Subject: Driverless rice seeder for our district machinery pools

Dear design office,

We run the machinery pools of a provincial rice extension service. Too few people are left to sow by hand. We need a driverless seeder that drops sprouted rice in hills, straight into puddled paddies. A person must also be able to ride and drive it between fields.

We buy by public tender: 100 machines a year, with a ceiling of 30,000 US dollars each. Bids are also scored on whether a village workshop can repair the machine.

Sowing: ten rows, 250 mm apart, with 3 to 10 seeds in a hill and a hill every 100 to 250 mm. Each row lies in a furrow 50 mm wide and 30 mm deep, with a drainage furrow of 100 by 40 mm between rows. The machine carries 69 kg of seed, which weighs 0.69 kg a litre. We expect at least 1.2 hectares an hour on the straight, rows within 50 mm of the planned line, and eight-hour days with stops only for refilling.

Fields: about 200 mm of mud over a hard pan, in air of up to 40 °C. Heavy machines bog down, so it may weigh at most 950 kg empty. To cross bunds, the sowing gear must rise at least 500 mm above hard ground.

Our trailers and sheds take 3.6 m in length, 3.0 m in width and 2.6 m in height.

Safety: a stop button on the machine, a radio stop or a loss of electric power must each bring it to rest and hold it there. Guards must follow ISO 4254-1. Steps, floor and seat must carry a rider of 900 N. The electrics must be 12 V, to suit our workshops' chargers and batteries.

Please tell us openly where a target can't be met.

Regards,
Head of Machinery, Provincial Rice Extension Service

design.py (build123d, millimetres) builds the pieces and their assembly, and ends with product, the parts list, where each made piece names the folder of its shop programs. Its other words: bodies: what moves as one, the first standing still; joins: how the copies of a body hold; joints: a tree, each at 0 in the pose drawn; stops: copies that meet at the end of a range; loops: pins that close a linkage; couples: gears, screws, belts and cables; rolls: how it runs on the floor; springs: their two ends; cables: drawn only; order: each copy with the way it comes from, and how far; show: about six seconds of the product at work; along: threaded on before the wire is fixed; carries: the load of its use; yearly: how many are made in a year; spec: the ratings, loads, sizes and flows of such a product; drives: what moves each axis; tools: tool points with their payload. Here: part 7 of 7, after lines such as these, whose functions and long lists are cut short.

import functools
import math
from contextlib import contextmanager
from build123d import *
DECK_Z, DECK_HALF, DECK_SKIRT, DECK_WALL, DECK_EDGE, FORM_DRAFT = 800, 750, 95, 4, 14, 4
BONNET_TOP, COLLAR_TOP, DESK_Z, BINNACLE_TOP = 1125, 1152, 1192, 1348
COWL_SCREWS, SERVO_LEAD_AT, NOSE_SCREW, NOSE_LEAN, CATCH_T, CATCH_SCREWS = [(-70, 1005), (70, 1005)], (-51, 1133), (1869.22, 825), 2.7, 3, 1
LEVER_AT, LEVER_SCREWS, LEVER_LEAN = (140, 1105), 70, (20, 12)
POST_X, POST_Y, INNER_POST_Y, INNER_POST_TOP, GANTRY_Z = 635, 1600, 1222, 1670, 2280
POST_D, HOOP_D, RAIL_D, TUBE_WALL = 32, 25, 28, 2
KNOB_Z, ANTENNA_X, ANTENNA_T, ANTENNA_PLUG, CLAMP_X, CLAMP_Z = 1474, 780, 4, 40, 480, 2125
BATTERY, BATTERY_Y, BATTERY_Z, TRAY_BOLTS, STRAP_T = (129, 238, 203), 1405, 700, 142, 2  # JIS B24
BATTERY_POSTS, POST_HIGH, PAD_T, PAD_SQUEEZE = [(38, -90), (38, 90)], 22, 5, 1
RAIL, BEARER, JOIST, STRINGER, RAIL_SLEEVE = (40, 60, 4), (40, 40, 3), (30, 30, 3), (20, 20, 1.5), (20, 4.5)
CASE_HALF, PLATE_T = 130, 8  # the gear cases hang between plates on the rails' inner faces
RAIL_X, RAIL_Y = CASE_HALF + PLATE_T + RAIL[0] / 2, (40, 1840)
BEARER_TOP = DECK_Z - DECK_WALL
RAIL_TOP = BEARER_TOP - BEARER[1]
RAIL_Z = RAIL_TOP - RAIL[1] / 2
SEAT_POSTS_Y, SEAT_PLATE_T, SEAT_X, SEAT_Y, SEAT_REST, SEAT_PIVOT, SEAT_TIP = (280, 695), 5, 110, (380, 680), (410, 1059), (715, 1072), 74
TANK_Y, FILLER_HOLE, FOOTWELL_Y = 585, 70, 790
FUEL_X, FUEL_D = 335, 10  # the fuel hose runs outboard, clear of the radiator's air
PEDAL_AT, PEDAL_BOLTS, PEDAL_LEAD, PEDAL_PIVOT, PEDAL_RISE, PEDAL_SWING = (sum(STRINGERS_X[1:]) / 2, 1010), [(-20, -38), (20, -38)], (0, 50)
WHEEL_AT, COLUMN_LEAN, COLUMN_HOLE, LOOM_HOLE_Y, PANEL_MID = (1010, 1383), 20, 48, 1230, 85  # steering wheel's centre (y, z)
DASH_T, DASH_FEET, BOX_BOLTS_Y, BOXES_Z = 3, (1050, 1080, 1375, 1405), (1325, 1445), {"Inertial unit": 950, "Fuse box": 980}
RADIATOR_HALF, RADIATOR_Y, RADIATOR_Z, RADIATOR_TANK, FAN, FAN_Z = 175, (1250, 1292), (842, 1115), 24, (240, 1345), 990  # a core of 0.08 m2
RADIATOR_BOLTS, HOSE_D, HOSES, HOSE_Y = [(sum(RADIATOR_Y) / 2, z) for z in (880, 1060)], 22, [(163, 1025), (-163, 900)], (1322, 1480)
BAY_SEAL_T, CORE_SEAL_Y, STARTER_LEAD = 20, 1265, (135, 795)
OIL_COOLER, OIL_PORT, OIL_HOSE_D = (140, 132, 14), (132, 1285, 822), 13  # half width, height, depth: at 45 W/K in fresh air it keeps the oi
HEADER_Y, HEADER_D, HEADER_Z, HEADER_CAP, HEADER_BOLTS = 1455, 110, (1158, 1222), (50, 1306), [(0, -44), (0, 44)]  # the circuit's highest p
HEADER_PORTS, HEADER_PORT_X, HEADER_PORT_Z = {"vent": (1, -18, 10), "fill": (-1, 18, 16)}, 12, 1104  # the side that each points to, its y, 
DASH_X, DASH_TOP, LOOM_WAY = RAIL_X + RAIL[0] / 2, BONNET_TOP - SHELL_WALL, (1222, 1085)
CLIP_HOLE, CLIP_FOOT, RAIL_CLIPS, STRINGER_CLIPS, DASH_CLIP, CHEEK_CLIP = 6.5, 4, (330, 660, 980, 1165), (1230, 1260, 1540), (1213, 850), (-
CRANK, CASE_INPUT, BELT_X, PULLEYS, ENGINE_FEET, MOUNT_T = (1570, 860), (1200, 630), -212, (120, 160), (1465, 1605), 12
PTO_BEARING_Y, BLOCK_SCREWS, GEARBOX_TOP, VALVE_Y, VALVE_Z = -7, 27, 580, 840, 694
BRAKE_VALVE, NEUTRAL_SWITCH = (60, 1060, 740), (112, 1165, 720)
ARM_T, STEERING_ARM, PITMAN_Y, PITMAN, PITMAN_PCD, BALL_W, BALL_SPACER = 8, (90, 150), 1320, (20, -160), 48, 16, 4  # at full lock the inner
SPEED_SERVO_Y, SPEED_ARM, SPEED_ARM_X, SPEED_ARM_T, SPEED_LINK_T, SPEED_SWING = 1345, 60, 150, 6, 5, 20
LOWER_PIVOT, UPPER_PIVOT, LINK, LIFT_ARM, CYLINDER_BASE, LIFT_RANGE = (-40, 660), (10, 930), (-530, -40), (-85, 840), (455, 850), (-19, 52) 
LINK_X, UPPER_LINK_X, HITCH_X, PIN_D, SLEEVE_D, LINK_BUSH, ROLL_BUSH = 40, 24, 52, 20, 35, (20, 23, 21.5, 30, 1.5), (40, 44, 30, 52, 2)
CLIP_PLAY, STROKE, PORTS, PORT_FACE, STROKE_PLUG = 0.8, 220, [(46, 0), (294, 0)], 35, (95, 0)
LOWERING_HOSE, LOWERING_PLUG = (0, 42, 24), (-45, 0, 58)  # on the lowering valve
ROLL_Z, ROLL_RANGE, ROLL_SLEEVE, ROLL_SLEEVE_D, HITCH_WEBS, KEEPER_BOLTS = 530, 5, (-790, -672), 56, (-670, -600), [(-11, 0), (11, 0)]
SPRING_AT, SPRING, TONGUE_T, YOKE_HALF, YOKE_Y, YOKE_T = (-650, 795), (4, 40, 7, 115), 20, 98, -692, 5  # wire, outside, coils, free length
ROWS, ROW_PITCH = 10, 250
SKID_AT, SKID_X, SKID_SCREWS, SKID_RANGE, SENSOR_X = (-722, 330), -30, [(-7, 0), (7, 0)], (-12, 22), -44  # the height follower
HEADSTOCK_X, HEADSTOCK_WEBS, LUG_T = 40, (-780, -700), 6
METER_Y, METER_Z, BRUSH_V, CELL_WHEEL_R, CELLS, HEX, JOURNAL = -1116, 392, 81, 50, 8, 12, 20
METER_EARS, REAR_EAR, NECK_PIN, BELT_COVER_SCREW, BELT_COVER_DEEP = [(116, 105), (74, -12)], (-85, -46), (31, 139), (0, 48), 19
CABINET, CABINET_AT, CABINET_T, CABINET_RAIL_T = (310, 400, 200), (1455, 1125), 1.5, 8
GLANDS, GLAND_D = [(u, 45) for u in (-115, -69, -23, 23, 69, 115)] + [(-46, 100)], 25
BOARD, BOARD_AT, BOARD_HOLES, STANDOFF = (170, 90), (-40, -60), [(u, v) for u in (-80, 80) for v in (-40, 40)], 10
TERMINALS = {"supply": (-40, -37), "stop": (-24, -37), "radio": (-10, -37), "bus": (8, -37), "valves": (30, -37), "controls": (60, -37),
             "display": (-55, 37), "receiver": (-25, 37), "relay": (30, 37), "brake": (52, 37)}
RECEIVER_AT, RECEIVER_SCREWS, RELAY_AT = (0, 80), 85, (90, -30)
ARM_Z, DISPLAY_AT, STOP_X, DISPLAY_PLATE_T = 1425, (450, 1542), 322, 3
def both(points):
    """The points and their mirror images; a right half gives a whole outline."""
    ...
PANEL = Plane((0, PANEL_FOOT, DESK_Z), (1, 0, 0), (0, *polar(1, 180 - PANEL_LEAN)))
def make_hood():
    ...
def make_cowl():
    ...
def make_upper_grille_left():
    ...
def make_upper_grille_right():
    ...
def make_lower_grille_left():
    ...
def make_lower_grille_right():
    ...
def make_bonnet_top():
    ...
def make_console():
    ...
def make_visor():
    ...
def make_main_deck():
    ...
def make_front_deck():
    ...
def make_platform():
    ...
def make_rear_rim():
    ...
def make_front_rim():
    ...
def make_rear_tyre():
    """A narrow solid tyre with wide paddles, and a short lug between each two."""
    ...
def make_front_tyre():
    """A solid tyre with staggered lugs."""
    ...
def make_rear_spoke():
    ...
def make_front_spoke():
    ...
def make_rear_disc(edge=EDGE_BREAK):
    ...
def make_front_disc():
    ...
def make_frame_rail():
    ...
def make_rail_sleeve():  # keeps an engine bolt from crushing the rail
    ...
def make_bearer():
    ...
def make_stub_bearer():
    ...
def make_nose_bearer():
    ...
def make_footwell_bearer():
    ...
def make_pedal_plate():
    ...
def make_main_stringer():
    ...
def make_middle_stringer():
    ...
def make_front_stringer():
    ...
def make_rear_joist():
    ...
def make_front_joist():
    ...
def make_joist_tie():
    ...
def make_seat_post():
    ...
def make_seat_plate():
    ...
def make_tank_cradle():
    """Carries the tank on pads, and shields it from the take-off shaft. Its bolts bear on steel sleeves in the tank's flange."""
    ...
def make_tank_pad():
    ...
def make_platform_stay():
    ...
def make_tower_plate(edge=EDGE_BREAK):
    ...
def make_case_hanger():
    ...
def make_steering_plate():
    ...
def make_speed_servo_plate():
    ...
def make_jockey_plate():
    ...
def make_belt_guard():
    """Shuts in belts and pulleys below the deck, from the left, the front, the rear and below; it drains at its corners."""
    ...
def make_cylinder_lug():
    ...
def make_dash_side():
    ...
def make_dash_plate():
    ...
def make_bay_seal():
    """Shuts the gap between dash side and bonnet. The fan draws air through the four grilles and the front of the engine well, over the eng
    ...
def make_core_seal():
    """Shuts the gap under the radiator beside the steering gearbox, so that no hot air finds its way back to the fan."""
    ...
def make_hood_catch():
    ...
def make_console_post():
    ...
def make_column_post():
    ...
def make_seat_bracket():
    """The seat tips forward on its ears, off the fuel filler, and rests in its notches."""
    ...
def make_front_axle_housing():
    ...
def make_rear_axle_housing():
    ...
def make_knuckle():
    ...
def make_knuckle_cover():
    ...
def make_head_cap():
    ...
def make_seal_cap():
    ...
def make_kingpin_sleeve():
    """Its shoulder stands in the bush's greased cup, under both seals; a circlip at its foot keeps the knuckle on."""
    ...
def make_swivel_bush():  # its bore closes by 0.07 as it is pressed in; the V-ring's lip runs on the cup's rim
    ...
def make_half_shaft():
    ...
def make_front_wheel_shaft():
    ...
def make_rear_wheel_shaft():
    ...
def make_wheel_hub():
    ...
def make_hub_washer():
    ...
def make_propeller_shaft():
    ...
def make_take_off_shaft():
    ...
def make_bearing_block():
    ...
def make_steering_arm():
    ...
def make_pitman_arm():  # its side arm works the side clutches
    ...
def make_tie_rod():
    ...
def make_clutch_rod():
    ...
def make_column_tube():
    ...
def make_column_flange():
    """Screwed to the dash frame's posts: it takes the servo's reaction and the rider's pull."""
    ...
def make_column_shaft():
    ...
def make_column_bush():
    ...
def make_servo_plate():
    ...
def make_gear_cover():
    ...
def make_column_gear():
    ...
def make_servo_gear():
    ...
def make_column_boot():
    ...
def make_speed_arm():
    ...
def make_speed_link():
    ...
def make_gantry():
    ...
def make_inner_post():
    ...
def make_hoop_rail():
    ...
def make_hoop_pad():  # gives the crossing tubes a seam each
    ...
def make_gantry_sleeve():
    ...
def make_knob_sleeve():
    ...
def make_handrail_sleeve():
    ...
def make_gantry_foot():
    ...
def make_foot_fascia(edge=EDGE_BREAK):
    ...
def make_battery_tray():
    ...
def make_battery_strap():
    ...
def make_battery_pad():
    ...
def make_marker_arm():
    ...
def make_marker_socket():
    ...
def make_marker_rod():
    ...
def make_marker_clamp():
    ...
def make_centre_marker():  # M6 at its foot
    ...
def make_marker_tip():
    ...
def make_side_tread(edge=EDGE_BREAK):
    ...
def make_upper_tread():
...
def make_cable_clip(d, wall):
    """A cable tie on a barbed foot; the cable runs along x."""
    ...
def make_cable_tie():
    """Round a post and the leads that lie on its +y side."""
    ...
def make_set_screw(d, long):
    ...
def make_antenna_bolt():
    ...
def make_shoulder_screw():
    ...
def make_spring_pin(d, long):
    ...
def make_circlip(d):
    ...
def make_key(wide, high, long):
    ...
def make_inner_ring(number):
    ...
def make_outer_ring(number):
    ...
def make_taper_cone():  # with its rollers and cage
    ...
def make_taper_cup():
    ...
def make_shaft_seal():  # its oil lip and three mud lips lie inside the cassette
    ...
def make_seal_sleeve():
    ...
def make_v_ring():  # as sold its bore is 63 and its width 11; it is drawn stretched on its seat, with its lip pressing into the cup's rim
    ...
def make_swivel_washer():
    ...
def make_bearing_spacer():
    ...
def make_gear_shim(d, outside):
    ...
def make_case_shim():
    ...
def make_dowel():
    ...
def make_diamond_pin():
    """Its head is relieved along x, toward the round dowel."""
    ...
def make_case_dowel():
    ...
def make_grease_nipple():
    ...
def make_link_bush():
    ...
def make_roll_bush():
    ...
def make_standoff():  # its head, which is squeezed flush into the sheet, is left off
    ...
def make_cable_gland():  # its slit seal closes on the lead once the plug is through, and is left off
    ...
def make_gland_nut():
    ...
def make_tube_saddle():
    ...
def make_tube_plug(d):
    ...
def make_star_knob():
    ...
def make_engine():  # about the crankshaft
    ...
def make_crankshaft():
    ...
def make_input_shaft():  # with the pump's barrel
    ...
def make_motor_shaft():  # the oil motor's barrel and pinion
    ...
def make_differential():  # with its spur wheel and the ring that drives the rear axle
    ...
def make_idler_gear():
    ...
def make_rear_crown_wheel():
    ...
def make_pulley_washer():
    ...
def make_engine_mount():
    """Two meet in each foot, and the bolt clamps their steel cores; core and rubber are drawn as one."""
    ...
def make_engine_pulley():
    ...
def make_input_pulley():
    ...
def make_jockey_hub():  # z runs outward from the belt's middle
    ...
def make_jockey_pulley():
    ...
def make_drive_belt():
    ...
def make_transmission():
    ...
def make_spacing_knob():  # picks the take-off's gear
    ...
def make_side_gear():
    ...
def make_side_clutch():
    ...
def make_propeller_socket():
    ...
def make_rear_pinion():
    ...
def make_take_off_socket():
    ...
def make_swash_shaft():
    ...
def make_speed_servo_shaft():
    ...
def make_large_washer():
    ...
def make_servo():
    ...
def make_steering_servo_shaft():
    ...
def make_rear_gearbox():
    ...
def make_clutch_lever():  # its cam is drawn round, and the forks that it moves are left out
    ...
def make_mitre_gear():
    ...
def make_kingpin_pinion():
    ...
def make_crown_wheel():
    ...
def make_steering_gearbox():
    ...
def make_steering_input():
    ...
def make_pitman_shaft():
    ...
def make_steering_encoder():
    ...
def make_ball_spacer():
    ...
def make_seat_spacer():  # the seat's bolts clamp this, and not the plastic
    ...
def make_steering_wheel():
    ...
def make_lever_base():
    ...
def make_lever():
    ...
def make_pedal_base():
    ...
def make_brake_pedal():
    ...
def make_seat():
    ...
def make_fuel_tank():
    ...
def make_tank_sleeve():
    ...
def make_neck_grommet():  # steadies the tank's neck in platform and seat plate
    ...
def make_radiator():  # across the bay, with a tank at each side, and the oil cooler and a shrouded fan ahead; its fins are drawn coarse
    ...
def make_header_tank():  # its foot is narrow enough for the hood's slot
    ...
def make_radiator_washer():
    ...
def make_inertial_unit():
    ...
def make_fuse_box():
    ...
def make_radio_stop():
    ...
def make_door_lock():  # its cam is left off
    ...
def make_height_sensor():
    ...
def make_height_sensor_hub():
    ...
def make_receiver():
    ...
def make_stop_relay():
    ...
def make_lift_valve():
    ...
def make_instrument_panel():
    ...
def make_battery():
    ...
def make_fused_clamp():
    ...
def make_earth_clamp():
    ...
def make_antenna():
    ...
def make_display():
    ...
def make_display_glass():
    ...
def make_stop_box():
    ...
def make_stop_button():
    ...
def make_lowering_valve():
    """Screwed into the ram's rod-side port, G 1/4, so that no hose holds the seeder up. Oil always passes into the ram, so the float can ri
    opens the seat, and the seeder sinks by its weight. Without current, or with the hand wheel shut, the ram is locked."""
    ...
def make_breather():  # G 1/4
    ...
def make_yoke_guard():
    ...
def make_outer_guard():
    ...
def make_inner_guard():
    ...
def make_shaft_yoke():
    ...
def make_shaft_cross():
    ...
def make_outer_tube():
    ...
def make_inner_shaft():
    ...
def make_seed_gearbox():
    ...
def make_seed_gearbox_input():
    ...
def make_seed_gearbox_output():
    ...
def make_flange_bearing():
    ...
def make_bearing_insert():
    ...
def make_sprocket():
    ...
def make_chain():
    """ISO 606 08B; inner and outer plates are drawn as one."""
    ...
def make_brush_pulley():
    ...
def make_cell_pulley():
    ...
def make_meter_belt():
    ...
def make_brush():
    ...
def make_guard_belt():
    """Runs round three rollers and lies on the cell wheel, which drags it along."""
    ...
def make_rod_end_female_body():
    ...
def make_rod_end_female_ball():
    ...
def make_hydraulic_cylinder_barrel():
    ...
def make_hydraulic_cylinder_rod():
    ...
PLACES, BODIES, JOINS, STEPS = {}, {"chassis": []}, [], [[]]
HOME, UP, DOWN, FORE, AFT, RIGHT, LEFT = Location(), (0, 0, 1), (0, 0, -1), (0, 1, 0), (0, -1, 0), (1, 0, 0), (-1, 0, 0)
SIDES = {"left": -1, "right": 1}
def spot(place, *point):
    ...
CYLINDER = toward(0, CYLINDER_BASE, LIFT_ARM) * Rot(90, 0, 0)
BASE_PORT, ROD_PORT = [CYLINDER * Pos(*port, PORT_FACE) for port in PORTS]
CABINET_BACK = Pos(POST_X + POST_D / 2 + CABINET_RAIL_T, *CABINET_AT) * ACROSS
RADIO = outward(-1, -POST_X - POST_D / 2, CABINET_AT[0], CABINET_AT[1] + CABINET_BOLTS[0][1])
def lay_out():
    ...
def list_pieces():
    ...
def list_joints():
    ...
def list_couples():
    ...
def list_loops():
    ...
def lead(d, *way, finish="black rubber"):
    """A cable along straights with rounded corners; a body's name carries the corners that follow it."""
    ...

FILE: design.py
def list_cables():
    def inside(u, v, w):
        return spot(CABINET_BACK, u, v, w)

    def gland(k, drop):
        u, w = GLANDS[k]
        return inside(u, -CABINET[1] / 2 - drop, w), inside(u, 40 - CABINET[1] / 2, w)

    def terminal(name):
        (u, v), = moved([TERMINALS[name]], BOARD_AT)
        s = math.copysign(1, TERMINALS[name][1])
        return inside(u, v + 28 * s, STANDOFF + 8), inside(u, v + 4 * s, STANDOFF + 5)

    def over_board(name):
        (u, v), = moved([TERMINALS[name]], BOARD_AT)
        return inside(u, v + 40, 65), inside(u, v + 40, STANDOFF + 6), terminal(name)[-1]

    def fuse_box(y, out=20):
        return (DASH_X + DASH_T + out, y, 925), (DASH_X + DASH_T + out, y, 880)

    def under_floor(s, y, d):
        """Outward through a stringer's clip, and down below the deck's skirt."""
        z = BEARER_TOP - STRINGER[1] - CLIP_FOOT - d / 2
        return (s * 300, y, z), (s * 465, y, z), (s * 505, y + 15, 680)

    def trunk(k, start, y):
        along, run = CABINET_AT[0] + GLANDS[k][0], under_floor(1, y, 12)
        return *fuse_box(start, 30), (215, *run[0][1:]), *run, (660, along, 680), (660, along, 825), *gland(k, 60)

    def battery(k, y):
        x, along, z = BATTERY_POSTS[k][0] + 18 - POST_X, BATTERY_Y + BATTERY_POSTS[k][1], BATTERY_Z + BATTERY[2] + 12
        return (x, along, z), (-547, along, z), (-547, along, 780), (-547, along, 670), *under_floor(-1, y, 9)[::-1]

    def loom_way(u, v):
        """From the top of the fuse box in through the dash side's grommet."""
        x, y, z = DASH_X + 30 + v, LOOM_WAY[0] + u, LOOM_WAY[1] + v
        return (x, 1350 - u, 1035), (x, 1350 - u, z), (x, y, z), (DASH_X - 20, y, z)

    def up_the_dash(u, v, hole, top):
        way = loom_way(u, v)
        return *way[:-1], (hole[0] + 15, *way[-1][1:]), (*hole, 1085), (*hole, top)

    def tied(y, s, top, foot):
        return [(POST_X + 3.3 * s, y + POST_D / 2 + 3.4, z) for z in (top, foot)]

    def along_rail(s, y):
        """Forward through the rail's clips, and up the dash side."""
        x = s * (DASH_X + DASH_T + held)
        way = [(RAIL_CLIPS[2] + 20, 0), (DASH_FEET[0] - 20, 18), (DASH_FEET[1] + 20, 18), (RAIL_CLIPS[3] - 25, 0), (DASH_CLIP[0], 0)]  # it dips under the dash side's bolts
        way = [(y, 18 * (y > way[0][0])), *[point for point in way if point[0] > y]]
        return *[(s * (DASH_X + held), along, RAIL_Z - dip) for along, dip in way], (x, DASH_CLIP[0], DASH_CLIP[1] + 45)

    def over_transaxle(start, x, z):
        """From the fuse box in over the steering plate, and rearward."""
        return *fuse_box(start, 32), (213, 1245, z), (x, 1245, z)

    plug, receiver, held = (POST_Y - ANTENNA_PLUG, GANTRY_Z + POST_D / 2 + ANTENNA_T), RECEIVER_AT[1] - 50, CLIP_FOOT + 2.5
    relay, red, crossing, fan_out = (RELAY_AT[0], RELAY_AT[1] - 45), "#a3201c rubber", loom_way(5, 6), inside(GLANDS[2][0], -165, GLANDS[2][1])
    vent, fill, fuel_z = HEADER_PORTS["vent"], HEADER_PORTS["fill"], RAIL_TOP - CLIP_FOOT - FUEL_D / 2
    (radio_x, radio_y, radio_z), (pedal_x, pedal_y) = spot(RADIO, GLANDS[6][0] + 20, 20, 15), moved([PEDAL_LEAD], PEDAL_AT)[0]
    return [
        lead(6, (-ANTENNA_X, *plug), (-ANTENNA_X, plug[0], 2250), (-600, 1572, 2236), (-CLAMP_X, 1576, 2258), (-400, 1578, 2226), (-180, 1578, 2230), (-20, 1578, 2290), (20, POST_Y, 2308), (60, 1622, 2288),
             (280, 1624, 2246), (500, 1626, 2252), (611, 1629, 2200), (625, 1629, 2100), *tied(POST_Y, -1, 2050, 865), (690, 1629, 865), *gland(5, 60), inside(60, -5, 50), inside(60, 5, 28), inside(60, receiver, 28)),
        lead(6, (ANTENNA_X, *plug), (ANTENNA_X, plug[0], 2245), (680, 1632, 2240), (638, 1632, 2180), *tied(POST_Y, 1, 2050, 875), (675, 1622, 875), *gland(4, 52), inside(35, -5, 50), inside(35, 5, 28),
             inside(35, receiver, 28)),
        lead(12, *trunk(3, 1362, STRINGER_CLIPS[1]), inside(relay[0], relay[1] - 50, 18), inside(*relay, 18)),  # power trunk
        lead(12, *trunk(2, 1345, STRINGER_CLIPS[0])[:-1], fan_out),  # signal trunk, and its four tails
        *[lead(5, fan_out, *terminal(name)) for name in ("bus", "valves", "controls")],
        lead(3, fan_out, *over_board("brake")),
        lead(7, (DISPLAY_AT[0] + 90, 1160, DISPLAY_AT[1] - 78), (DISPLAY_AT[0] + 90, 1160, 1380), (572, 1215, 1310), (625, 1258, 1220), *tied(INNER_POST_Y, -1, 1160, 862), *gland(1, 63), *over_board("display")),
        lead(6, (STOP_X, 1150, ARM_Z - 34), (STOP_X, 1150, 1350), (562, 1220, 1305), (632, 1266, 1215), *tied(INNER_POST_Y, 1, 1155, 875), *gland(0, 52), *terminal("stop")),
        lead(6, (radio_x, radio_y, radio_z), (radio_x, radio_y, radio_z - 80), *gland(6, 55), *terminal("radio")),
        lead(4, inside(-65, receiver, 20), *terminal("receiver")),
        lead(3, inside(relay[0] - 16, relay[1] + 20, 18), inside(55, relay[1] + 20, 18), inside(55, 5, 12), *terminal("relay")),
        lead(4, inside(relay[0] - 10, relay[1], 6), inside(relay[0] - 10, -140, 6), inside(-80, -140, 6), *terminal("supply")),
        lead(9, *battery(0, STRINGER_CLIPS[0]), (-260, STRINGER_CLIPS[0], 767.5), (-235, STRINGER_CLIPS[0], 795), *[(-STARTER_LEAD[0], y, STARTER_LEAD[1]) for y in (1210, 1290, 1385)],
             (-90, 1425, 930), (-20, 1435, 930), finish=red),
        lead(9, *battery(1, STRINGER_CLIPS[2])[:-1], (-330, STRINGER_CLIPS[2], 767.5), (-330, 1620, 630), (-60, 1620, 630), (-60, 1620, 685)),
        lead(9, (110, 1435, 930), (150, 1435, 930), (150, 1335, 790), (198, 1335, 790), *fuse_box(1380, 17)[::-1], finish=red),
        lead(7, *fuse_box(1425, 14), (140, 1425, 880), (138, 1480, 990), (100, 1500, 995)),  # ignition, fuel solenoid and charging coil
        lead(5, (200, 1400, 1035), (200, 1400, 1075), (130, 1365, 1075), (32, 1360, FAN_Z + 32)),  # fan
        lead(8, *up_the_dash(-5, -4, SERVO_LEAD_AT, 1210)),
        *[lead(4, *up_the_dash(-5.5 - 2.5 * s, 6 - s, (s * LEVER_AT[0], LEVER_AT[1]), DESK_Z)) for s in SIDES.values()],
        lead(7, *loom_way(5, -4)[:-1], (0, LOOM_HOLE_Y, LOOM_WAY[1] - 4), (0, LOOM_HOLE_Y, 1240), spot(PANEL.location, 0, PANEL_MID, 0)),
        lead(5, crossing[0], *both(crossing[1:-1]), (-crossing[0][0] + 15, crossing[0][1] + 20, BOXES_Z["Inertial unit"] + 30)),  # inertial unit
        lead(5, "seeder", (SENSOR_X - 24, *SKID_AT), (-100, *SKID_AT), (-100, -655, 345), (-85, -655, 400), *[(-HEADSTOCK_X - LUG_T - held, CHEEK_CLIP[0], CHEEK_CLIP[1] + z) for z in (-45, 45)], (-110, -690, 600),
             "lower link", (-110, -560, 690), *[(-LINK_X - PLATE_T - held, LOWER_PIVOT[0] + k * LINK[0], LOWER_PIVOT[1] + k * LINK[1]) for k in (0.8, 0.2)],
             "chassis", (-DASH_X - held, -130, 690), *along_rail(-1, RAIL_Y[0]), (-195, 1360, 885), (-195, 1360, BOXES_Z["Inertial unit"] - 30)),  # height sensor
        lead(5, *fuse_box(1395, 8), (130, 1395, 880), (110, PITMAN_Y, 848), (24, PITMAN_Y, 848)),
        lead(6, *fuse_box(1342, 10), (191, 1280, 770), (191, 1280, 684), (110, 1290, 684), (45, SPEED_SERVO_Y, 700), (45, SPEED_SERVO_Y, CASE_INPUT[1] + 22)),
        lead(5, (188, 1335, 940), *along_rail(1, VALVE_Y)[::-1], (190, VALVE_Y, 780), (108, VALVE_Y, 780), (108, VALVE_Y, VALVE_Z + 38)),
        lead(5, (196, 1335, 950), *[(x + 9, y, z) for x, y, z in along_rail(1, 540)[::-1]], (183, 480, RAIL_Z), (183, 480, 950), "cylinder", spot(CYLINDER, *STROKE_PLUG, 100), spot(CYLINDER, *STROKE_PLUG, PORT_FACE + 5)),  # stroke sensor
        lead(5, (196, 1335, 943), *[(x + 9, y, z - 7) for x, y, z in along_rail(1, 530)[::-1]], (183, 465, RAIL_Z - 7), (183, 465, 965), "cylinder", spot(ROD_PORT, *LOWERING_PLUG[:2], 90),
             spot(ROD_PORT, *LOWERING_PLUG)),  # lowering valve
        lead(5, (204, 1335, 960), *[(x + 16, y, z) for x, y, z in along_rail(1, pedal_y)[::-1]], (pedal_x, pedal_y, 745), (pedal_x, pedal_y, DECK_Z)),  # brake pedal
        lead(5, *over_transaxle(1385, 112, 780), (105, 1120, 772), (105, 1120, 690)),  # take-off clutch
        lead(5, *over_transaxle(1400, 119, 787), (119, BRAKE_VALVE[1], 780), (*BRAKE_VALVE[:2], 780), BRAKE_VALVE),
        lead(4, *over_transaxle(1415, 126, 794), (128, NEUTRAL_SWITCH[1], 790), (128, *NEUTRAL_SWITCH[1:]), NEUTRAL_SWITCH),
        lead(OIL_HOSE_D, (82, VALVE_Y - 40, VALVE_Z + 20), (82, 760, VALVE_Z + 20), (120, 700, 800), (120, 490, 935), "cylinder", spot(ROD_PORT, 0, 115, LOWERING_HOSE[2]), spot(ROD_PORT, *LOWERING_HOSE)),  # lift
        *[lead(OIL_HOSE_D, (s * OIL_PORT[0], *OIL_PORT[1:]), (s * OIL_PORT[0], 1215, OIL_PORT[2]), (s * 80, 1160, OIL_PORT[2]), (s * 80, 1160, 742)) for s in SIDES.values()],  # oil cooler
        lead(FUEL_D, (60, TANK_Y + 78, 670), (60, 730, 670), (FUEL_X, 730, 670), (FUEL_X, 840, fuel_z), (FUEL_X, 1380, fuel_z), (235, 1432, fuel_z), (195, 1432, 805), (120, 1432, 805), (60, 1400, 860), (60, 1442, 880)),
        lead(vent[2], (HOSES[0][0], HOSE_Y[0], HEADER_PORT_Z), *[(x, HEADER_Y + vent[1], HEADER_PORT_Z) for x in (HOSES[0][0], HEADER_PORT_X)]),  # bleeds the radiator into the header tank
        lead(fill[2], *[(-x, HEADER_Y + fill[1], HEADER_PORT_Z) for x in (HEADER_PORT_X, 70)], *[(-145, HOSE_Y[1] + 45, z) for z in (HEADER_PORT_Z, HOSES[1][1] + 15)]),  # fills the circuit at the pump's inlet
        *[lead(HOSE_D, *[(x, y, z) for y in HOSE_Y]) for x, z in HOSES],  # coolant
    ]


lay_out()

if __name__ == "__main__":
    def copies(piece, shape):
        return [place * shape for place in PLACES[piece]]

    assembly = Compound(children=[
        *copies("Bearer", make_bearer()),  # Bearer
        *copies("Frame rail", make_frame_rail()),  # Frame rail
        *copies("Nose bearer", make_nose_bearer()),  # Nose bearer
        *copies("Steering plate", make_steering_plate()),  # Steering plate
        *copies("Speed servo plate", make_speed_servo_plate()),  # Speed servo plate
        *copies("Jockey plate", make_jockey_plate()),  # Jockey plate
        *copies("Stub bearer", make_stub_bearer()),  # Stub bearer
        *copies("Main stringer", make_main_stringer()),  # Main stringer
        *copies("Middle stringer", make_middle_stringer()),  # Middle stringer
        *copies("Front stringer", make_front_stringer()),  # Front stringer
        *copies("Joist tie", make_joist_tie()),  # Joist tie
        *copies("Rail sleeve", make_rail_sleeve()),  # Rail sleeve
        *copies("Case hanger", make_case_hanger()),  # Case hanger
        *copies("Tower plate", make_tower_plate()),  # Tower plate
        *copies("Seat post", make_seat_post()),  # Seat post
        *copies("Cylinder lug", make_cylinder_lug()),  # Cylinder lug
        *copies("Cylinder boss", make_cylinder_boss()),  # Cylinder boss
        *copies("Footwell bearer", make_footwell_bearer()),  # Footwell bearer
        *copies("Pedal plate", make_pedal_plate()),  # Pedal plate
        *copies("Rear joist", make_rear_joist()),  # Rear joist
        *copies("Front joist", make_front_joist()),  # Front joist
        *copies("Platform stay", make_platform_stay()),  # Platform stay
        *copies("Seat plate", make_seat_plate()),  # Seat plate
        *copies("Rivet nut M8", make_rivet_nut(8)),  # Rivet nut M8
        *copies("Rivet nut M6", make_rivet_nut(6)),  # Rivet nut M6
        *copies("Fuel tank", make_fuel_tank()),  # Fuel tank
        *copies("Tank cradle", make_tank_cradle()),  # Tank cradle
        *copies("Tank pad", make_tank_pad()),  # Tank pad
        *copies("Tank sleeve", make_tank_sleeve()),  # Tank sleeve
        *copies("Neck grommet", make_neck_grommet()),  # Neck grommet
        *copies("Bolt M8x25", make_bolt(8, 25)),  # Bolt M8x25
        *copies("Transmission", make_transmission()),  # Transmission
        *copies("Input shaft", make_input_shaft()),  # Input shaft
        *copies("Swash shaft", make_swash_shaft()),  # Swash shaft
        *copies("Side gear", make_side_gear()),  # Side gear
        *copies("Motor shaft", make_motor_shaft()),  # Motor shaft
        *copies("Differential", make_differential()),  # Differential
        *copies("Idler gear", make_idler_gear()),  # Idler gear
        *copies("Spacing knob", make_spacing_knob()),  # Spacing knob
        *copies("Propeller socket", make_propeller_socket()),  # Propeller socket
        *copies("Take-off socket", make_take_off_socket()),  # Take-off socket
        *copies("Lift valve", make_lift_valve()),  # Lift valve
        *copies("Cap screw M6x50", make_cap_screw(6, 50)),  # Cap screw M6x50
        *copies("Case shim", make_case_shim()),  # Case shim
        *copies("Case dowel", make_case_dowel()),  # Case dowel
        *copies("Clutch lever", make_clutch_lever()),  # Clutch lever
        *copies("Propeller shaft", make_propeller_shaft()),  # Propeller shaft
        *copies("Rear gearbox", make_rear_gearbox()),  # Rear gearbox
        *copies("Rear pinion", make_rear_pinion()),  # Rear pinion
        *copies("Rear crown wheel", make_rear_crown_wheel()),  # Rear crown wheel
        *copies("Side clutch", make_side_clutch()),  # Side clutch
        *copies("Take-off shaft", make_take_off_shaft()),  # Take-off shaft
        *copies("Bearing block", make_bearing_block()),  # Bearing block
        *copies("Inner ring 6004", make_inner_ring(6004)),  # Inner ring 6004
        *copies("Outer ring 6004", make_outer_ring(6004)),  # Outer ring 6004
        *copies("Cap screw M6x70", make_cap_screw(6, 70)),  # Cap screw M6x70
        *copies("Circlip 20", make_circlip(20)),  # Circlip 20
        *copies("Speed servo", make_servo()),  # Speed servo
        *copies("Speed servo shaft", make_speed_servo_shaft()),  # Speed servo shaft
        *copies("Cap screw M5x16", make_cap_screw(5, 16)),  # Cap screw M5x16
        *copies("Speed arm", make_speed_arm()),  # Speed arm
        *copies("Large washer", make_large_washer()),  # Large washer
        *copies("Bolt M6x16", make_bolt(6, 16)),  # Bolt M6x16
        *copies("Speed link", make_speed_link()),  # Speed link
        *copies("Shoulder screw", make_shoulder_screw()),  # Shoulder screw
        *copies("Dowel", make_dowel()),  # Dowel
        *copies("Rear axle housing", make_rear_axle_housing()),  # Rear axle housing
        *copies("Cap screw M12x30", make_cap_screw(12, 30)),  # Cap screw M12x30
        *copies("Rear wheel shaft", make_rear_wheel_shaft()),  # Rear wheel shaft
        *copies("Inner ring 6209", make_inner_ring(6209)),  # Inner ring 6209
        *copies("Outer ring 6209", make_outer_ring(6209)),  # Outer ring 6209
        *copies("Seal cap", make_seal_cap()),  # Seal cap
        *copies("Shaft seal", make_shaft_seal()),  # Shaft seal
        *copies("Bolt M6x20", make_bolt(6, 20)),  # Bolt M6x20
        *copies("Seal sleeve", make_seal_sleeve()),  # Seal sleeve
        *copies("Wheel hub", make_wheel_hub()),  # Wheel hub
        *copies("Hub washer", make_hub_washer()),  # Hub washer
        *copies("Lock bolt M12x30", make_lock_bolt(12, 30)),  # Lock bolt M12x30
        *copies("Front axle housing", make_front_axle_housing()),  # Front axle housing
        *copies("Half shaft", make_half_shaft()),  # Half shaft
        *copies("Inner ring 32005", make_taper_cone()),  # Inner ring 32005
        *copies("Outer ring 32005", make_taper_cup()),  # Outer ring 32005
        *copies("Gear shim 20x28", make_gear_shim(20, 28)),  # Gear shim 20x28
        *copies("Gear shim 25x35", make_gear_shim(25, 35)),  # Gear shim 25x35
        *copies("Circlip 25", make_circlip(25)),  # Circlip 25
        *copies("Mitre gear", make_mitre_gear()),  # Mitre gear
        *copies("Kingpin pinion", make_kingpin_pinion()),  # Kingpin pinion
        *copies("Kingpin sleeve", make_kingpin_sleeve()),  # Kingpin sleeve
        *copies("Bearing spacer", make_bearing_spacer()),  # Bearing spacer
        *copies("V-ring", make_v_ring()),  # V-ring
        *copies("O-ring 66x2.5", make_o_ring(66, 2.5)),  # O-ring 66x2.5
        *copies("Cap screw M8x20", make_cap_screw(8, 20)),  # Cap screw M8x20
        *copies("Head cap", make_head_cap()),  # Head cap
        *copies("Knuckle", make_knuckle()),  # Knuckle
        *copies("Swivel bush", make_swivel_bush()),  # Swivel bush
        *copies("Steering arm", make_steering_arm()),  # Steering arm
        *copies("Grease nipple", make_grease_nipple()),  # Grease nipple
        *copies("Swivel washer", make_swivel_washer()),  # Swivel washer
        *copies("Circlip 60", make_circlip(60)),  # Circlip 60
        *copies("Front wheel shaft", make_front_wheel_shaft()),  # Front wheel shaft
        *copies("Gear shim 30x42", make_gear_shim(30, 42)),  # Gear shim 30x42
        *copies("Crown wheel", make_crown_wheel()),  # Crown wheel
        *copies("Circlip 30", make_circlip(30)),  # Circlip 30
        *copies("Inner ring 6205", make_inner_ring(6205)),  # Inner ring 6205
        *copies("Outer ring 6205", make_outer_ring(6205)),  # Outer ring 6205
        *copies("Knuckle cover", make_knuckle_cover()),  # Knuckle cover
        *copies("O-ring 149x2", make_o_ring(149, 2)),  # O-ring 149x2
        *copies("Bonded seal", make_bonded_seal()),  # Bonded seal
        *copies("Bolt M8x12", make_bolt(8, 12)),  # Bolt M8x12
        *copies("Steering gearbox", make_steering_gearbox()),  # Steering gearbox
        *copies("Steering input", make_steering_input()),  # Steering input
        *copies("Pitman shaft", make_pitman_shaft()),  # Pitman shaft
        *copies("Bolt M10x25", make_bolt(10, 25)),  # Bolt M10x25
        *copies("Steering encoder", make_steering_encoder()),  # Steering encoder
        *copies("Cap screw M4x12", make_cap_screw(4, 12)),  # Cap screw M4x12
        *copies("Diamond pin", make_diamond_pin()),  # Diamond pin
        *copies("Pitman arm", make_pitman_arm()),  # Pitman arm
        *copies("Bolt M8x20", make_bolt(8, 20)),  # Bolt M8x20
        *copies("Tie rod", make_tie_rod()),  # Tie rod
        *copies("Clutch rod", make_clutch_rod()),  # Clutch rod
        *copies("Thin nut M12", make_thin_nut(12)),  # Thin nut M12
        *copies("Rod end", make_rod_end_female_body()),  # Rod end
        *copies("Rod end ball", make_rod_end_female_ball()),  # Rod end ball
        *copies("Ball spacer", make_ball_spacer()),  # Ball spacer
        *copies("Bolt M12x45", make_bolt(12, 45)),  # Bolt M12x45
        *copies("Lock nut M12", make_lock_nut(12)),  # Lock nut M12
        *copies("Engine mount", make_engine_mount()),  # Engine mount
        *copies("Engine", make_engine()),  # Engine
        *copies("Crankshaft", make_crankshaft()),  # Crankshaft
        *copies("Bolt M10x110", make_bolt(10, 110)),  # Bolt M10x110
        *copies("Lock nut M10", make_lock_nut(10)),  # Lock nut M10
        *copies("Key 6x6x40", make_key(6, 6, 40)),  # Key 6x6x40
        *copies("Engine pulley", make_engine_pulley()),  # Engine pulley
        *copies("Pulley washer", make_pulley_washer()),  # Pulley washer
        *copies("Lock bolt M8x20", make_lock_bolt(8, 20)),  # Lock bolt M8x20
        *copies("Input pulley", make_input_pulley()),  # Input pulley
        *copies("Jockey hub", make_jockey_hub()),  # Jockey hub
        *copies("Jockey pulley", make_jockey_pulley()),  # Jockey pulley
        *copies("Bolt M10x80", make_bolt(10, 80)),  # Bolt M10x80
        *copies("Drive belt", make_drive_belt()),  # Drive belt
        *copies("Belt guard", make_belt_guard()),  # Belt guard
        *copies("Core seal", make_core_seal()),  # Core seal
        *copies("Dash plate", make_dash_plate()),  # Dash plate
        *copies("Dash side", make_dash_side()),  # Dash side
        *copies("Console post", make_console_post()),  # Console post
        *copies("Column post", make_column_post()),  # Column post
        *copies("Grommet 20", make_grommet(20)),  # Grommet 20
        *copies("Radiator", make_radiator()),  # Radiator
        *copies("Header tank", make_header_tank()),  # Header tank
        *copies("Radiator washer", make_radiator_washer()),  # Radiator washer
        *copies("Grommet 35", make_grommet(35)),  # Grommet 35
        *copies("Inertial unit", make_inertial_unit()),  # Inertial unit
        *copies("Lock nut M6", make_lock_nut(6)),  # Lock nut M6
        *copies("Fuse box", make_fuse_box()),  # Fuse box
        *copies("Lower link", make_lower_link()),  # Lower link
        *copies("Long sleeve", make_long_sleeve()),  # Long sleeve
        *copies("Short sleeve", make_short_sleeve()),  # Short sleeve
        *copies("Link web", make_link_web()),  # Link web
        *copies("Link bush", make_link_bush()),  # Link bush
        *copies("Long pin", make_long_pin()),  # Long pin
        *copies("Pin flag", make_pin_flag()),  # Pin flag
        *copies("Bolt M6x10", make_bolt(6, 10)),  # Bolt M6x10
        *copies("Cylinder barrel", make_hydraulic_cylinder_barrel()),  # Cylinder barrel
        *copies("Cylinder rod", make_hydraulic_cylinder_rod()),  # Cylinder rod
        *copies("Breather", make_breather()),  # Breather
        *copies("Lowering valve", make_lowering_valve()),  # Lowering valve
        *copies("Cylinder pin", make_cylinder_pin()),  # Cylinder pin
        *copies("Upper link", make_upper_link()),  # Upper link
        *copies("Hitch side", make_hitch_side()),  # Hitch side
        *copies("Hitch web", make_hitch_web()),  # Hitch web
        *copies("Tongue web", make_tongue_web()),  # Tongue web
        *copies("Roll pin", make_roll_pin()),  # Roll pin
        *copies("Spring tongue", make_spring_tongue()),  # Spring tongue
        *copies("Spring peg", make_spring_peg()),  # Spring peg
        *copies("Short pin", make_short_pin()),  # Short pin
        *copies("Rear disc", make_rear_disc()),  # Rear disc
        *copies("Rear spoke", make_rear_spoke()),  # Rear spoke
        *copies("Rear rim", make_rear_rim()),  # Rear rim
        *copies("Rear tyre", make_rear_tyre()),  # Rear tyre
        *copies("Lock bolt M12x25", make_lock_bolt(12, 25)),  # Lock bolt M12x25
        *copies("Front disc", make_front_disc()),  # Front disc
        *copies("Front spoke", make_front_spoke()),  # Front spoke
        *copies("Front rim", make_front_rim()),  # Front rim
        *copies("Front tyre", make_front_tyre()),  # Front tyre
        *copies("Main deck", make_main_deck()),  # Main deck
        *copies("Button screw M6x20", make_button_screw(6, 20)),  # Button screw M6x20
        *copies("Pedal base", make_pedal_base()),  # Pedal base
        *copies("Brake pedal", make_brake_pedal()),  # Brake pedal
        *copies("Front deck", make_front_deck()),  # Front deck
        *copies("Platform", make_platform()),  # Platform
        *copies("Seat spacer", make_seat_spacer()),  # Seat spacer
        *copies("Seat bracket", make_seat_bracket()),  # Seat bracket
        *copies("Seat", make_seat()),  # Seat
        *copies("Bay seal", make_bay_seal()),  # Bay seal
        *copies("Cowl", make_cowl()),  # Cowl
        *copies("Console", make_console()),  # Console
        *copies("Visor", make_visor()),  # Visor
        *copies("Column boot", make_column_boot()),  # Column boot
        *copies("Instrument panel", make_instrument_panel()),  # Instrument panel
        *copies("Button screw M4x16", make_button_screw(4, 16)),  # Button screw M4x16
        *copies("Lock nut M4", make_lock_nut(4)),  # Lock nut M4
        *copies("Bonnet top", make_bonnet_top()),  # Bonnet top
        *copies("Lever base", make_lever_base()),  # Lever base
        *copies("Lever", make_lever()),  # Lever
        *copies("Column tube", make_column_tube()),  # Column tube
        *copies("Servo plate", make_servo_plate()),  # Servo plate
        *copies("Column flange", make_column_flange()),  # Column flange
        *copies("Column shaft", make_column_shaft()),  # Column shaft
        *copies("Column bush", make_column_bush()),  # Column bush
        *copies("Key 6x6x22", make_key(6, 6, 22)),  # Key 6x6x22
        *copies("Steering servo", make_servo()),  # Steering servo
        *copies("Steering servo shaft", make_steering_servo_shaft()),  # Steering servo shaft
        *copies("Button screw M5x12", make_button_screw(5, 12)),  # Button screw M5x12
        *copies("Servo gear", make_servo_gear()),  # Servo gear
        *copies("Spring pin 6x36", make_spring_pin(6, 36)),  # Spring pin 6x36
        *copies("Column gear", make_column_gear()),  # Column gear
        *copies("Gear cover", make_gear_cover()),  # Gear cover
        *copies("Tapping screw 4.2x16", make_tapping_screw(4.2, 16)),  # Tapping screw 4.2x16
        *copies("Cap screw M6x20", make_cap_screw(6, 20)),  # Cap screw M6x20
        *copies("Steering wheel", make_steering_wheel()),  # Steering wheel
        *copies("Spring pin 6x40", make_spring_pin(6, 40)),  # Spring pin 6x40
        *copies("Centre marker", make_centre_marker()),  # Centre marker
        *copies("Marker tip", make_marker_tip()),  # Marker tip
        *copies("Hood catch", make_hood_catch()),  # Hood catch
        *copies("Hood", make_hood()),  # Hood
        *copies("Upper grille left", make_upper_grille_left()),  # Upper grille left
        *copies("Lower grille left", make_lower_grille_left()),  # Lower grille left
        *copies("Upper grille right", make_upper_grille_right()),  # Upper grille right
        *copies("Lower grille right", make_lower_grille_right()),  # Lower grille right
        *copies("Side tread", make_side_tread()),  # Side tread
        *copies("Hanging step", make_hanging_step()),  # Hanging step
        *copies("Tread strut", make_tread_strut()),  # Tread strut
        *copies("Upper tread", make_upper_tread()),  # Upper tread
        *copies("Handrail", make_handrail()),  # Handrail
        *copies("Handrail sleeve", make_handrail_sleeve()),  # Handrail sleeve
        *copies("Button screw M6x16", make_button_screw(6, 16)),  # Button screw M6x16
        *copies("Guard rail", make_guard_rail()),  # Guard rail
        *copies("Bolt M6x65", make_bolt(6, 65)),  # Bolt M6x65
        *copies("Gantry", make_gantry()),  # Gantry
        *copies("Gantry foot", make_gantry_foot()),  # Gantry foot
        *copies("Inner post", make_inner_post()),  # Inner post
        *copies("Foot fascia", make_foot_fascia()),  # Foot fascia
        *copies("Marker socket", make_marker_socket()),  # Marker socket
        *copies("Knob sleeve", make_knob_sleeve()),  # Knob sleeve
        *copies("Gantry sleeve", make_gantry_sleeve()),  # Gantry sleeve
        *copies("Hoop pad", make_hoop_pad()),  # Hoop pad
        *copies("Hoop rail", make_hoop_rail()),  # Hoop rail
        *copies("Cabinet rail", make_cabinet_rail()),  # Cabinet rail
        *copies("Display arm", make_display_arm()),  # Display arm
        *copies("Display plate", make_display_plate()),  # Display plate
        *copies("Tube plug 25", make_tube_plug(25)),  # Tube plug 25
        *copies("Tube plug 32", make_tube_plug(32)),  # Tube plug 32
        *copies("Star knob", make_star_knob()),  # Star knob
        *copies("Lock nut M8", make_lock_nut(8)),  # Lock nut M8

        *copies("Bolt M6x45", make_bolt(6, 45)),  # Bolt M6x45
        *copies("Bolt M6x12", make_bolt(6, 12)),  # Bolt M6x12
        *copies("Antenna plate", make_antenna_plate()),  # Antenna plate
        *copies("Antenna leg", make_antenna_leg()),  # Antenna leg
        *copies("Antenna", make_antenna()),  # Antenna
        *copies("Antenna bolt", make_antenna_bolt()),  # Antenna bolt
        *copies("Tube saddle", make_tube_saddle()),  # Tube saddle
        *copies("Bolt M6x50", make_bolt(6, 50)),  # Bolt M6x50
        *copies("Marker arm", make_marker_arm()),  # Marker arm
        *copies("Marker clamp", make_marker_clamp()),  # Marker clamp
        *copies("Marker rod", make_marker_rod()),  # Marker rod
        *copies("Set screw M5x6", make_set_screw(5, 6)),  # Set screw M5x6
        *copies("Cabinet", make_cabinet()),  # Cabinet
        *copies("Standoff", make_standoff()),  # Standoff
        *copies("Clinch stud M4x12", make_clinch_stud(4, 12)),  # Clinch stud M4x12
        *copies("Closed rivet nut", make_closed_rivet_nut()),  # Closed rivet nut
        *copies("Control board", make_control_board()),  # Control board
        *copies("Button screw M3x6", make_button_screw(3, 6)),  # Button screw M3x6
        *copies("Receiver", make_receiver()),  # Receiver
        *copies("Stop relay", make_stop_relay()),  # Stop relay
        *copies("Cable gland", make_cable_gland()),  # Cable gland
        *copies("Gland nut", make_gland_nut()),  # Gland nut
        *copies("Radio stop", make_radio_stop()),  # Radio stop
        *copies("Cabinet door", make_cabinet_door()),  # Cabinet door
        *copies("Door gasket", make_door_gasket()),  # Door gasket
        *copies("Door lock", make_door_lock()),  # Door lock
        *copies("Button screw M4x6", make_button_screw(4, 6)),  # Button screw M4x6
        *copies("Button screw M4x12", make_button_screw(4, 12)),  # Button screw M4x12
        *copies("Display", make_display()),  # Display
        *copies("Display glass", make_display_glass()),  # Display glass
        *copies("Stop box", make_stop_box()),  # Stop box
        *copies("Stop button", make_stop_button()),  # Stop button
        *copies("Shaft yoke", make_shaft_yoke()),  # Shaft yoke
        *copies("Yoke guard", make_yoke_guard()),  # Yoke guard
        *copies("Outer tube", make_outer_tube()),  # Outer tube
        *copies("Outer guard", make_outer_guard()),  # Outer guard
        *copies("Inner shaft", make_inner_shaft()),  # Inner shaft
        *copies("Inner guard", make_inner_guard()),  # Inner guard
        *copies("Shaft cross", make_shaft_cross()),  # Shaft cross
        *copies("Float centre", make_float_centre()),  # Float centre
        *copies("Seed furrow former", make_seed_furrow_former()),  # Seed furrow former
        *copies("Water furrow former", make_water_furrow_former()),  # Water furrow former
        *copies("Float rib", make_float_rib()),  # Float rib
        *copies("Beam post", make_beam_post()),  # Beam post
        *copies("Float socket", make_float_socket()),  # Float socket
        *copies("Headstock rear", make_headstock_rear()),  # Headstock rear
        *copies("Headstock front", make_headstock_front()),  # Headstock front
        *copies("Roll sleeve", make_roll_sleeve()),  # Roll sleeve
        *copies("Headstock cheek", make_headstock_cheek()),  # Headstock cheek
        *copies("Spring yoke", make_spring_yoke()),  # Spring yoke
        *copies("Meter beam", make_meter_beam()),  # Meter beam
        *copies("Meter lug", make_meter_lug()),  # Meter lug
        *copies("Gearbox plate", make_gearbox_plate()),  # Gearbox plate
        *copies("Sensor lug", make_sensor_lug()),  # Sensor lug
        *copies("Roll bush", make_roll_bush()),  # Roll bush
        *copies("Float wing", make_float_wing()),  # Float wing
        *copies("Float end", make_float_end()),  # Float end
        *copies("Fender left", make_fender_left()),  # Fender left
        *copies("Fender rib", make_fender_rib()),  # Fender rib
        *copies("Bolt M10x20", make_bolt(10, 20)),  # Bolt M10x20
        *copies("Splash board", make_splash_board()),  # Splash board
        *copies("Apron", make_apron()),  # Apron
        *copies("Fender right", make_fender_right()),  # Fender right
        *copies("Height sensor", make_height_sensor()),  # Height sensor
        *copies("Height sensor hub", make_height_sensor_hub()),  # Height sensor hub
        *copies("Height skid", make_height_skid()),  # Height skid
        *copies("Meter right", make_meter_right()),  # Meter right
        *copies("Emptying plug", make_emptying_plug()),  # Emptying plug
        *copies("Cell wheel half", make_cell_wheel_half()),  # Cell wheel half
        *copies("Cell axle", make_cell_axle()),  # Cell axle
        *copies("Cleaner spacer", make_cleaner_spacer()),  # Cleaner spacer
        *copies("Cell cleaner", make_cell_cleaner()),  # Cell cleaner
        *copies("Cell disc", make_cell_disc()),  # Cell disc
        *copies("Brush", make_brush()),  # Brush
        *copies("Guard roller", make_guard_roller()),  # Guard roller
        *copies("Guard belt", make_guard_belt()),  # Guard belt
        *copies("Hopper", make_hopper()),  # Hopper
        *copies("Meter left", make_meter_left()),  # Meter left
        *copies("Tapping screw 4.2x19", make_tapping_screw(4.2, 19)),  # Tapping screw 4.2x19
        *copies("Wing nut M4", make_wing_nut(4)),  # Wing nut M4
        *copies("Hopper pin", make_hopper_pin()),  # Hopper pin
        *copies("R-clip", make_r_clip()),  # R-clip
        *copies("Meter shaft", make_meter_shaft()),  # Meter shaft
        *copies("Cell pulley", make_cell_pulley()),  # Cell pulley
        *copies("Brush pulley", make_brush_pulley()),  # Brush pulley
        *copies("Meter belt", make_meter_belt()),  # Meter belt
        *copies("Belt cover", make_belt_cover()),  # Belt cover
        *copies("Flow gate", make_flow_gate()),  # Flow gate
        *copies("Bolt M6x90", make_bolt(6, 90)),  # Bolt M6x90
        *copies("Coupling", make_coupling()),  # Coupling
        *copies("Spring pin 4x20", make_spring_pin(4, 20)),  # Spring pin 4x20
        *copies("Seed gearbox", make_seed_gearbox()),  # Seed gearbox
        *copies("Seed gearbox input", make_seed_gearbox_input()),  # Seed gearbox input
        *copies("Seed gearbox output", make_seed_gearbox_output()),  # Seed gearbox output
        *copies("Cap screw M8x30", make_cap_screw(8, 30)),  # Cap screw M8x30
        *copies("Chain case right", make_chain_case_right()),  # Chain case right
        *copies("Flange bearing", make_flange_bearing()),  # Flange bearing
        *copies("Bearing insert", make_bearing_insert()),  # Bearing insert
        *copies("Cap screw M8x25", make_cap_screw(8, 25)),  # Cap screw M8x25
        *copies("Sprocket", make_sprocket()),  # Sprocket
        *copies("Sprocket hub", make_sprocket_hub()),  # Sprocket hub
        *copies("Chain", make_chain()),  # Chain
        *copies("Chain case left", make_chain_case_left()),  # Chain case left
        *copies("Gate rail", make_gate_rail()),  # Gate rail
        *copies("Bolt M5x30", make_bolt(5, 30)),  # Bolt M5x30
        *copies("Lock nut M5", make_lock_nut(5)),  # Lock nut M5
        *copies("Hopper lid", make_hopper_lid()),  # Hopper lid
        *copies("Roll keeper", make_roll_keeper()),  # Roll keeper
        *copies("Roll spring", make_roll_spring()),  # Roll spring
        *copies("Chain guard", make_chain_guard()),  # Chain guard
        *copies("Chain case floor", make_chain_case_floor()),  # Chain case floor
        *copies("Cable clip 9x1.5", make_cable_clip(9, 1.5)),  # Cable clip 9x1.5
        *copies("Cable clip 5x4", make_cable_clip(5, 4)),  # Cable clip 5x4
        *copies("Cable clip 5x3", make_cable_clip(5, 3)),  # Cable clip 5x3
        *copies("Cable clip 12x1.5", make_cable_clip(12, 1.5)),  # Cable clip 12x1.5
        *copies("Cable clip 10x3", make_cable_clip(10, 3)),  # Cable clip 10x3
        *copies("Cable tie", make_cable_tie()),  # Cable tie
        *copies("Cable clip 5x8", make_cable_clip(5, 8)),  # Cable clip 5x8
        *copies("Cable clip 5x6", make_cable_clip(5, 6)),  # Cable clip 5x6
        *copies("Battery tray", make_battery_tray()),  # Battery tray
        *copies("Battery", make_battery()),  # Battery
        *copies("Battery strap", make_battery_strap()),  # Battery strap
        *copies("Battery pad", make_battery_pad()),  # Battery pad
        *copies("Fused clamp", make_fused_clamp()),  # Fused clamp
        *copies("Earth clamp", make_earth_clamp()),  # Earth clamp
    ])

product = {
    "name": "Driverless ten-row paddy hill-drop seeder",
    "yearly": 100,
    "pieces": list_pieces(),
    "bodies": BODIES,
    "joins": JOINS,
    "joints": list_joints(),
    "couples": list_couples(),
    "loops": list_loops(),
    "stops": [{"joint": "seeder roll", "at": s * ROLL_RANGE, "between": ["Spring yoke-1", "Spring tongue-1"]} for s in (-1, 1)]
    + [{"joint": "seat", "at": 0, "between": ["Shoulder screw-4", "Seat bracket-1"]}, {"joint": "seat", "at": SEAT_TIP, "between": ["Seat-1", "Platform-1"]}],
    "springs": [{"copy": f"Roll spring-{k}", "from": ["hitch", [s * TONGUE_T / 2, *SPRING_AT]], "to": ["seeder", [s * YOKE_HALF, *SPRING_AT]]} for k, s in enumerate(SIDES.values(), 1)],
    "rolls": {"along": FORE, "driven_by": "right rear wheel", "wheels": [[f"{side} {end.lower()} wheel", f"{end} tyre-{k}"] for k, side in enumerate(SIDES, 1) for end in ("Rear", "Front")]},
    "drives": [
        {"joint": "right rear wheel", "by": ["Engine-1", "Crankshaft-1"], "rated": 1200, "peak": 1800, "speed": 190, "brake": True},
        {"joint": "steering", "by": ["Steering servo-1", "Steering servo shaft-1"], "rated": 18, "peak": 27, "speed": 360},
        {"joint": "speed", "by": ["Speed servo-1", "Speed servo shaft-1"], "rated": 12, "peak": 18, "speed": 90},
        {"joint": "lift", "by": ["Cylinder barrel-1", "Cylinder rod-1"], "rated": 1400, "peak": 1900, "speed": 20, "brake": True},
    ],
    "tools": [{"on": "Meter beam-1", "at": [0, METER_Y + NECK_PIN[0], 680], "payload_kg": 69}],
    # Supply rails
    #   battery 12 V 45 Ah, kept charged by the engine's 30 A coil: fused 200 A on its post; 25 mm2 to the starter (150 A), on to the fuse box (60 A), and back from the engine block
    #   kit 12 V 40 A: fuse box to the stop relay and the control board (J1, fused 10 A), by the power trunk, 3 x 6 mm2
    #   safe 12 V 6 A: from the board's fuse through the stop button (J2) and then the radio stop's contact (J8), each on its own lead; it feeds the stop relay's coil and every valve
    #   drives 12 V 30 A: from the stop relay back through the power trunk to the fuse box, and from there to both servos
    #   logic 5 V 0.2 A: the control board's regulator; it also feeds the sensors of levers and pedal (J9)
    # The signal trunk has 16 cores, which the fuse and junction box passes on to the leads; its tails plug into J3 (CAN), J4 (valves), J9 (controls) and J11 (brake)
    # What hangs on them
    #   steering servo (22 A peak) and speed servo (5 A peak): their own drivers and encoders; drives rail and CAN in one lead each, from the fuse box
    #   steering encoder, the lift cylinder's stroke sensor and the inertial unit: kit rail and CAN, from the fuse box, and on from the inertial unit to the height sensor
    #   raising valve and lowering valve (1.5 A each, pulsed in proportion to the height skid's error; the second held open lets the seeder float), take-off clutch (1 A), and fuel solenoid with ignition relay (0.5 A): safe rail and the low-side switches Q1 to Q4 (J4); stop relay's coil: Q5 (J6)
    #   brake valve (1 A): safe rail and Q6 (J11), through the pedal's break contact; without current it opens the hydrostatic unit's bypass and lets the brake fall in, wherever the swash lever stands
    #   stop button or radio stop (also when its signal is lost): opens the safe rail, and so cuts servos, lift, clutch, fuel and ignition, and brakes; the board reads each of them
    #   speed lever, lift lever and brake pedal: 5 V and one analogue input each (J9); the pedal first takes the speed back, and at its end or on its parking latch opens its contact
    #   neutral switch: between key switch and starter; after a stop the speed servo goes back to neutral before the brake is released
    #   receiver (J5), display (J10) and radio stop (J8): kit rail from the board, the first two with CAN; each antenna on its own coaxial lead
    #   instrument panel with key switch, and the radiator's fan (10 A, on its thermostat): from the fuse box
    "cables": list_cables(),
    "order": STEPS[0],
    "show": [
        {"move": {"speed": 18, "lift": 0, "seeder roll": 0}, "seconds": 0.5},
        {"move": {"right rear wheel": 150, "lift": 0, "seeder roll": 0}, "seconds": 2.5, "steady": True},
        {"move": {"speed": 0, "lift": 45, "seeder roll": 0}, "seconds": 2.3},
        {"move": {"steering": 450, "lift": 45, "seeder roll": 4}, "seconds": 1.3},
        {"move": {"steering": 0, "lift": 0, "seeder roll": 0}, "seconds": 2.3},
    ],
    "carries": [{"on": ["Seat-1"], "newtons": 900}, {"on": [f"Hopper-{k}" for k in range(1, ROWS + 1)], "newtons": 680}],
    "spec": {"grams": 740000, "volts": 12},
}
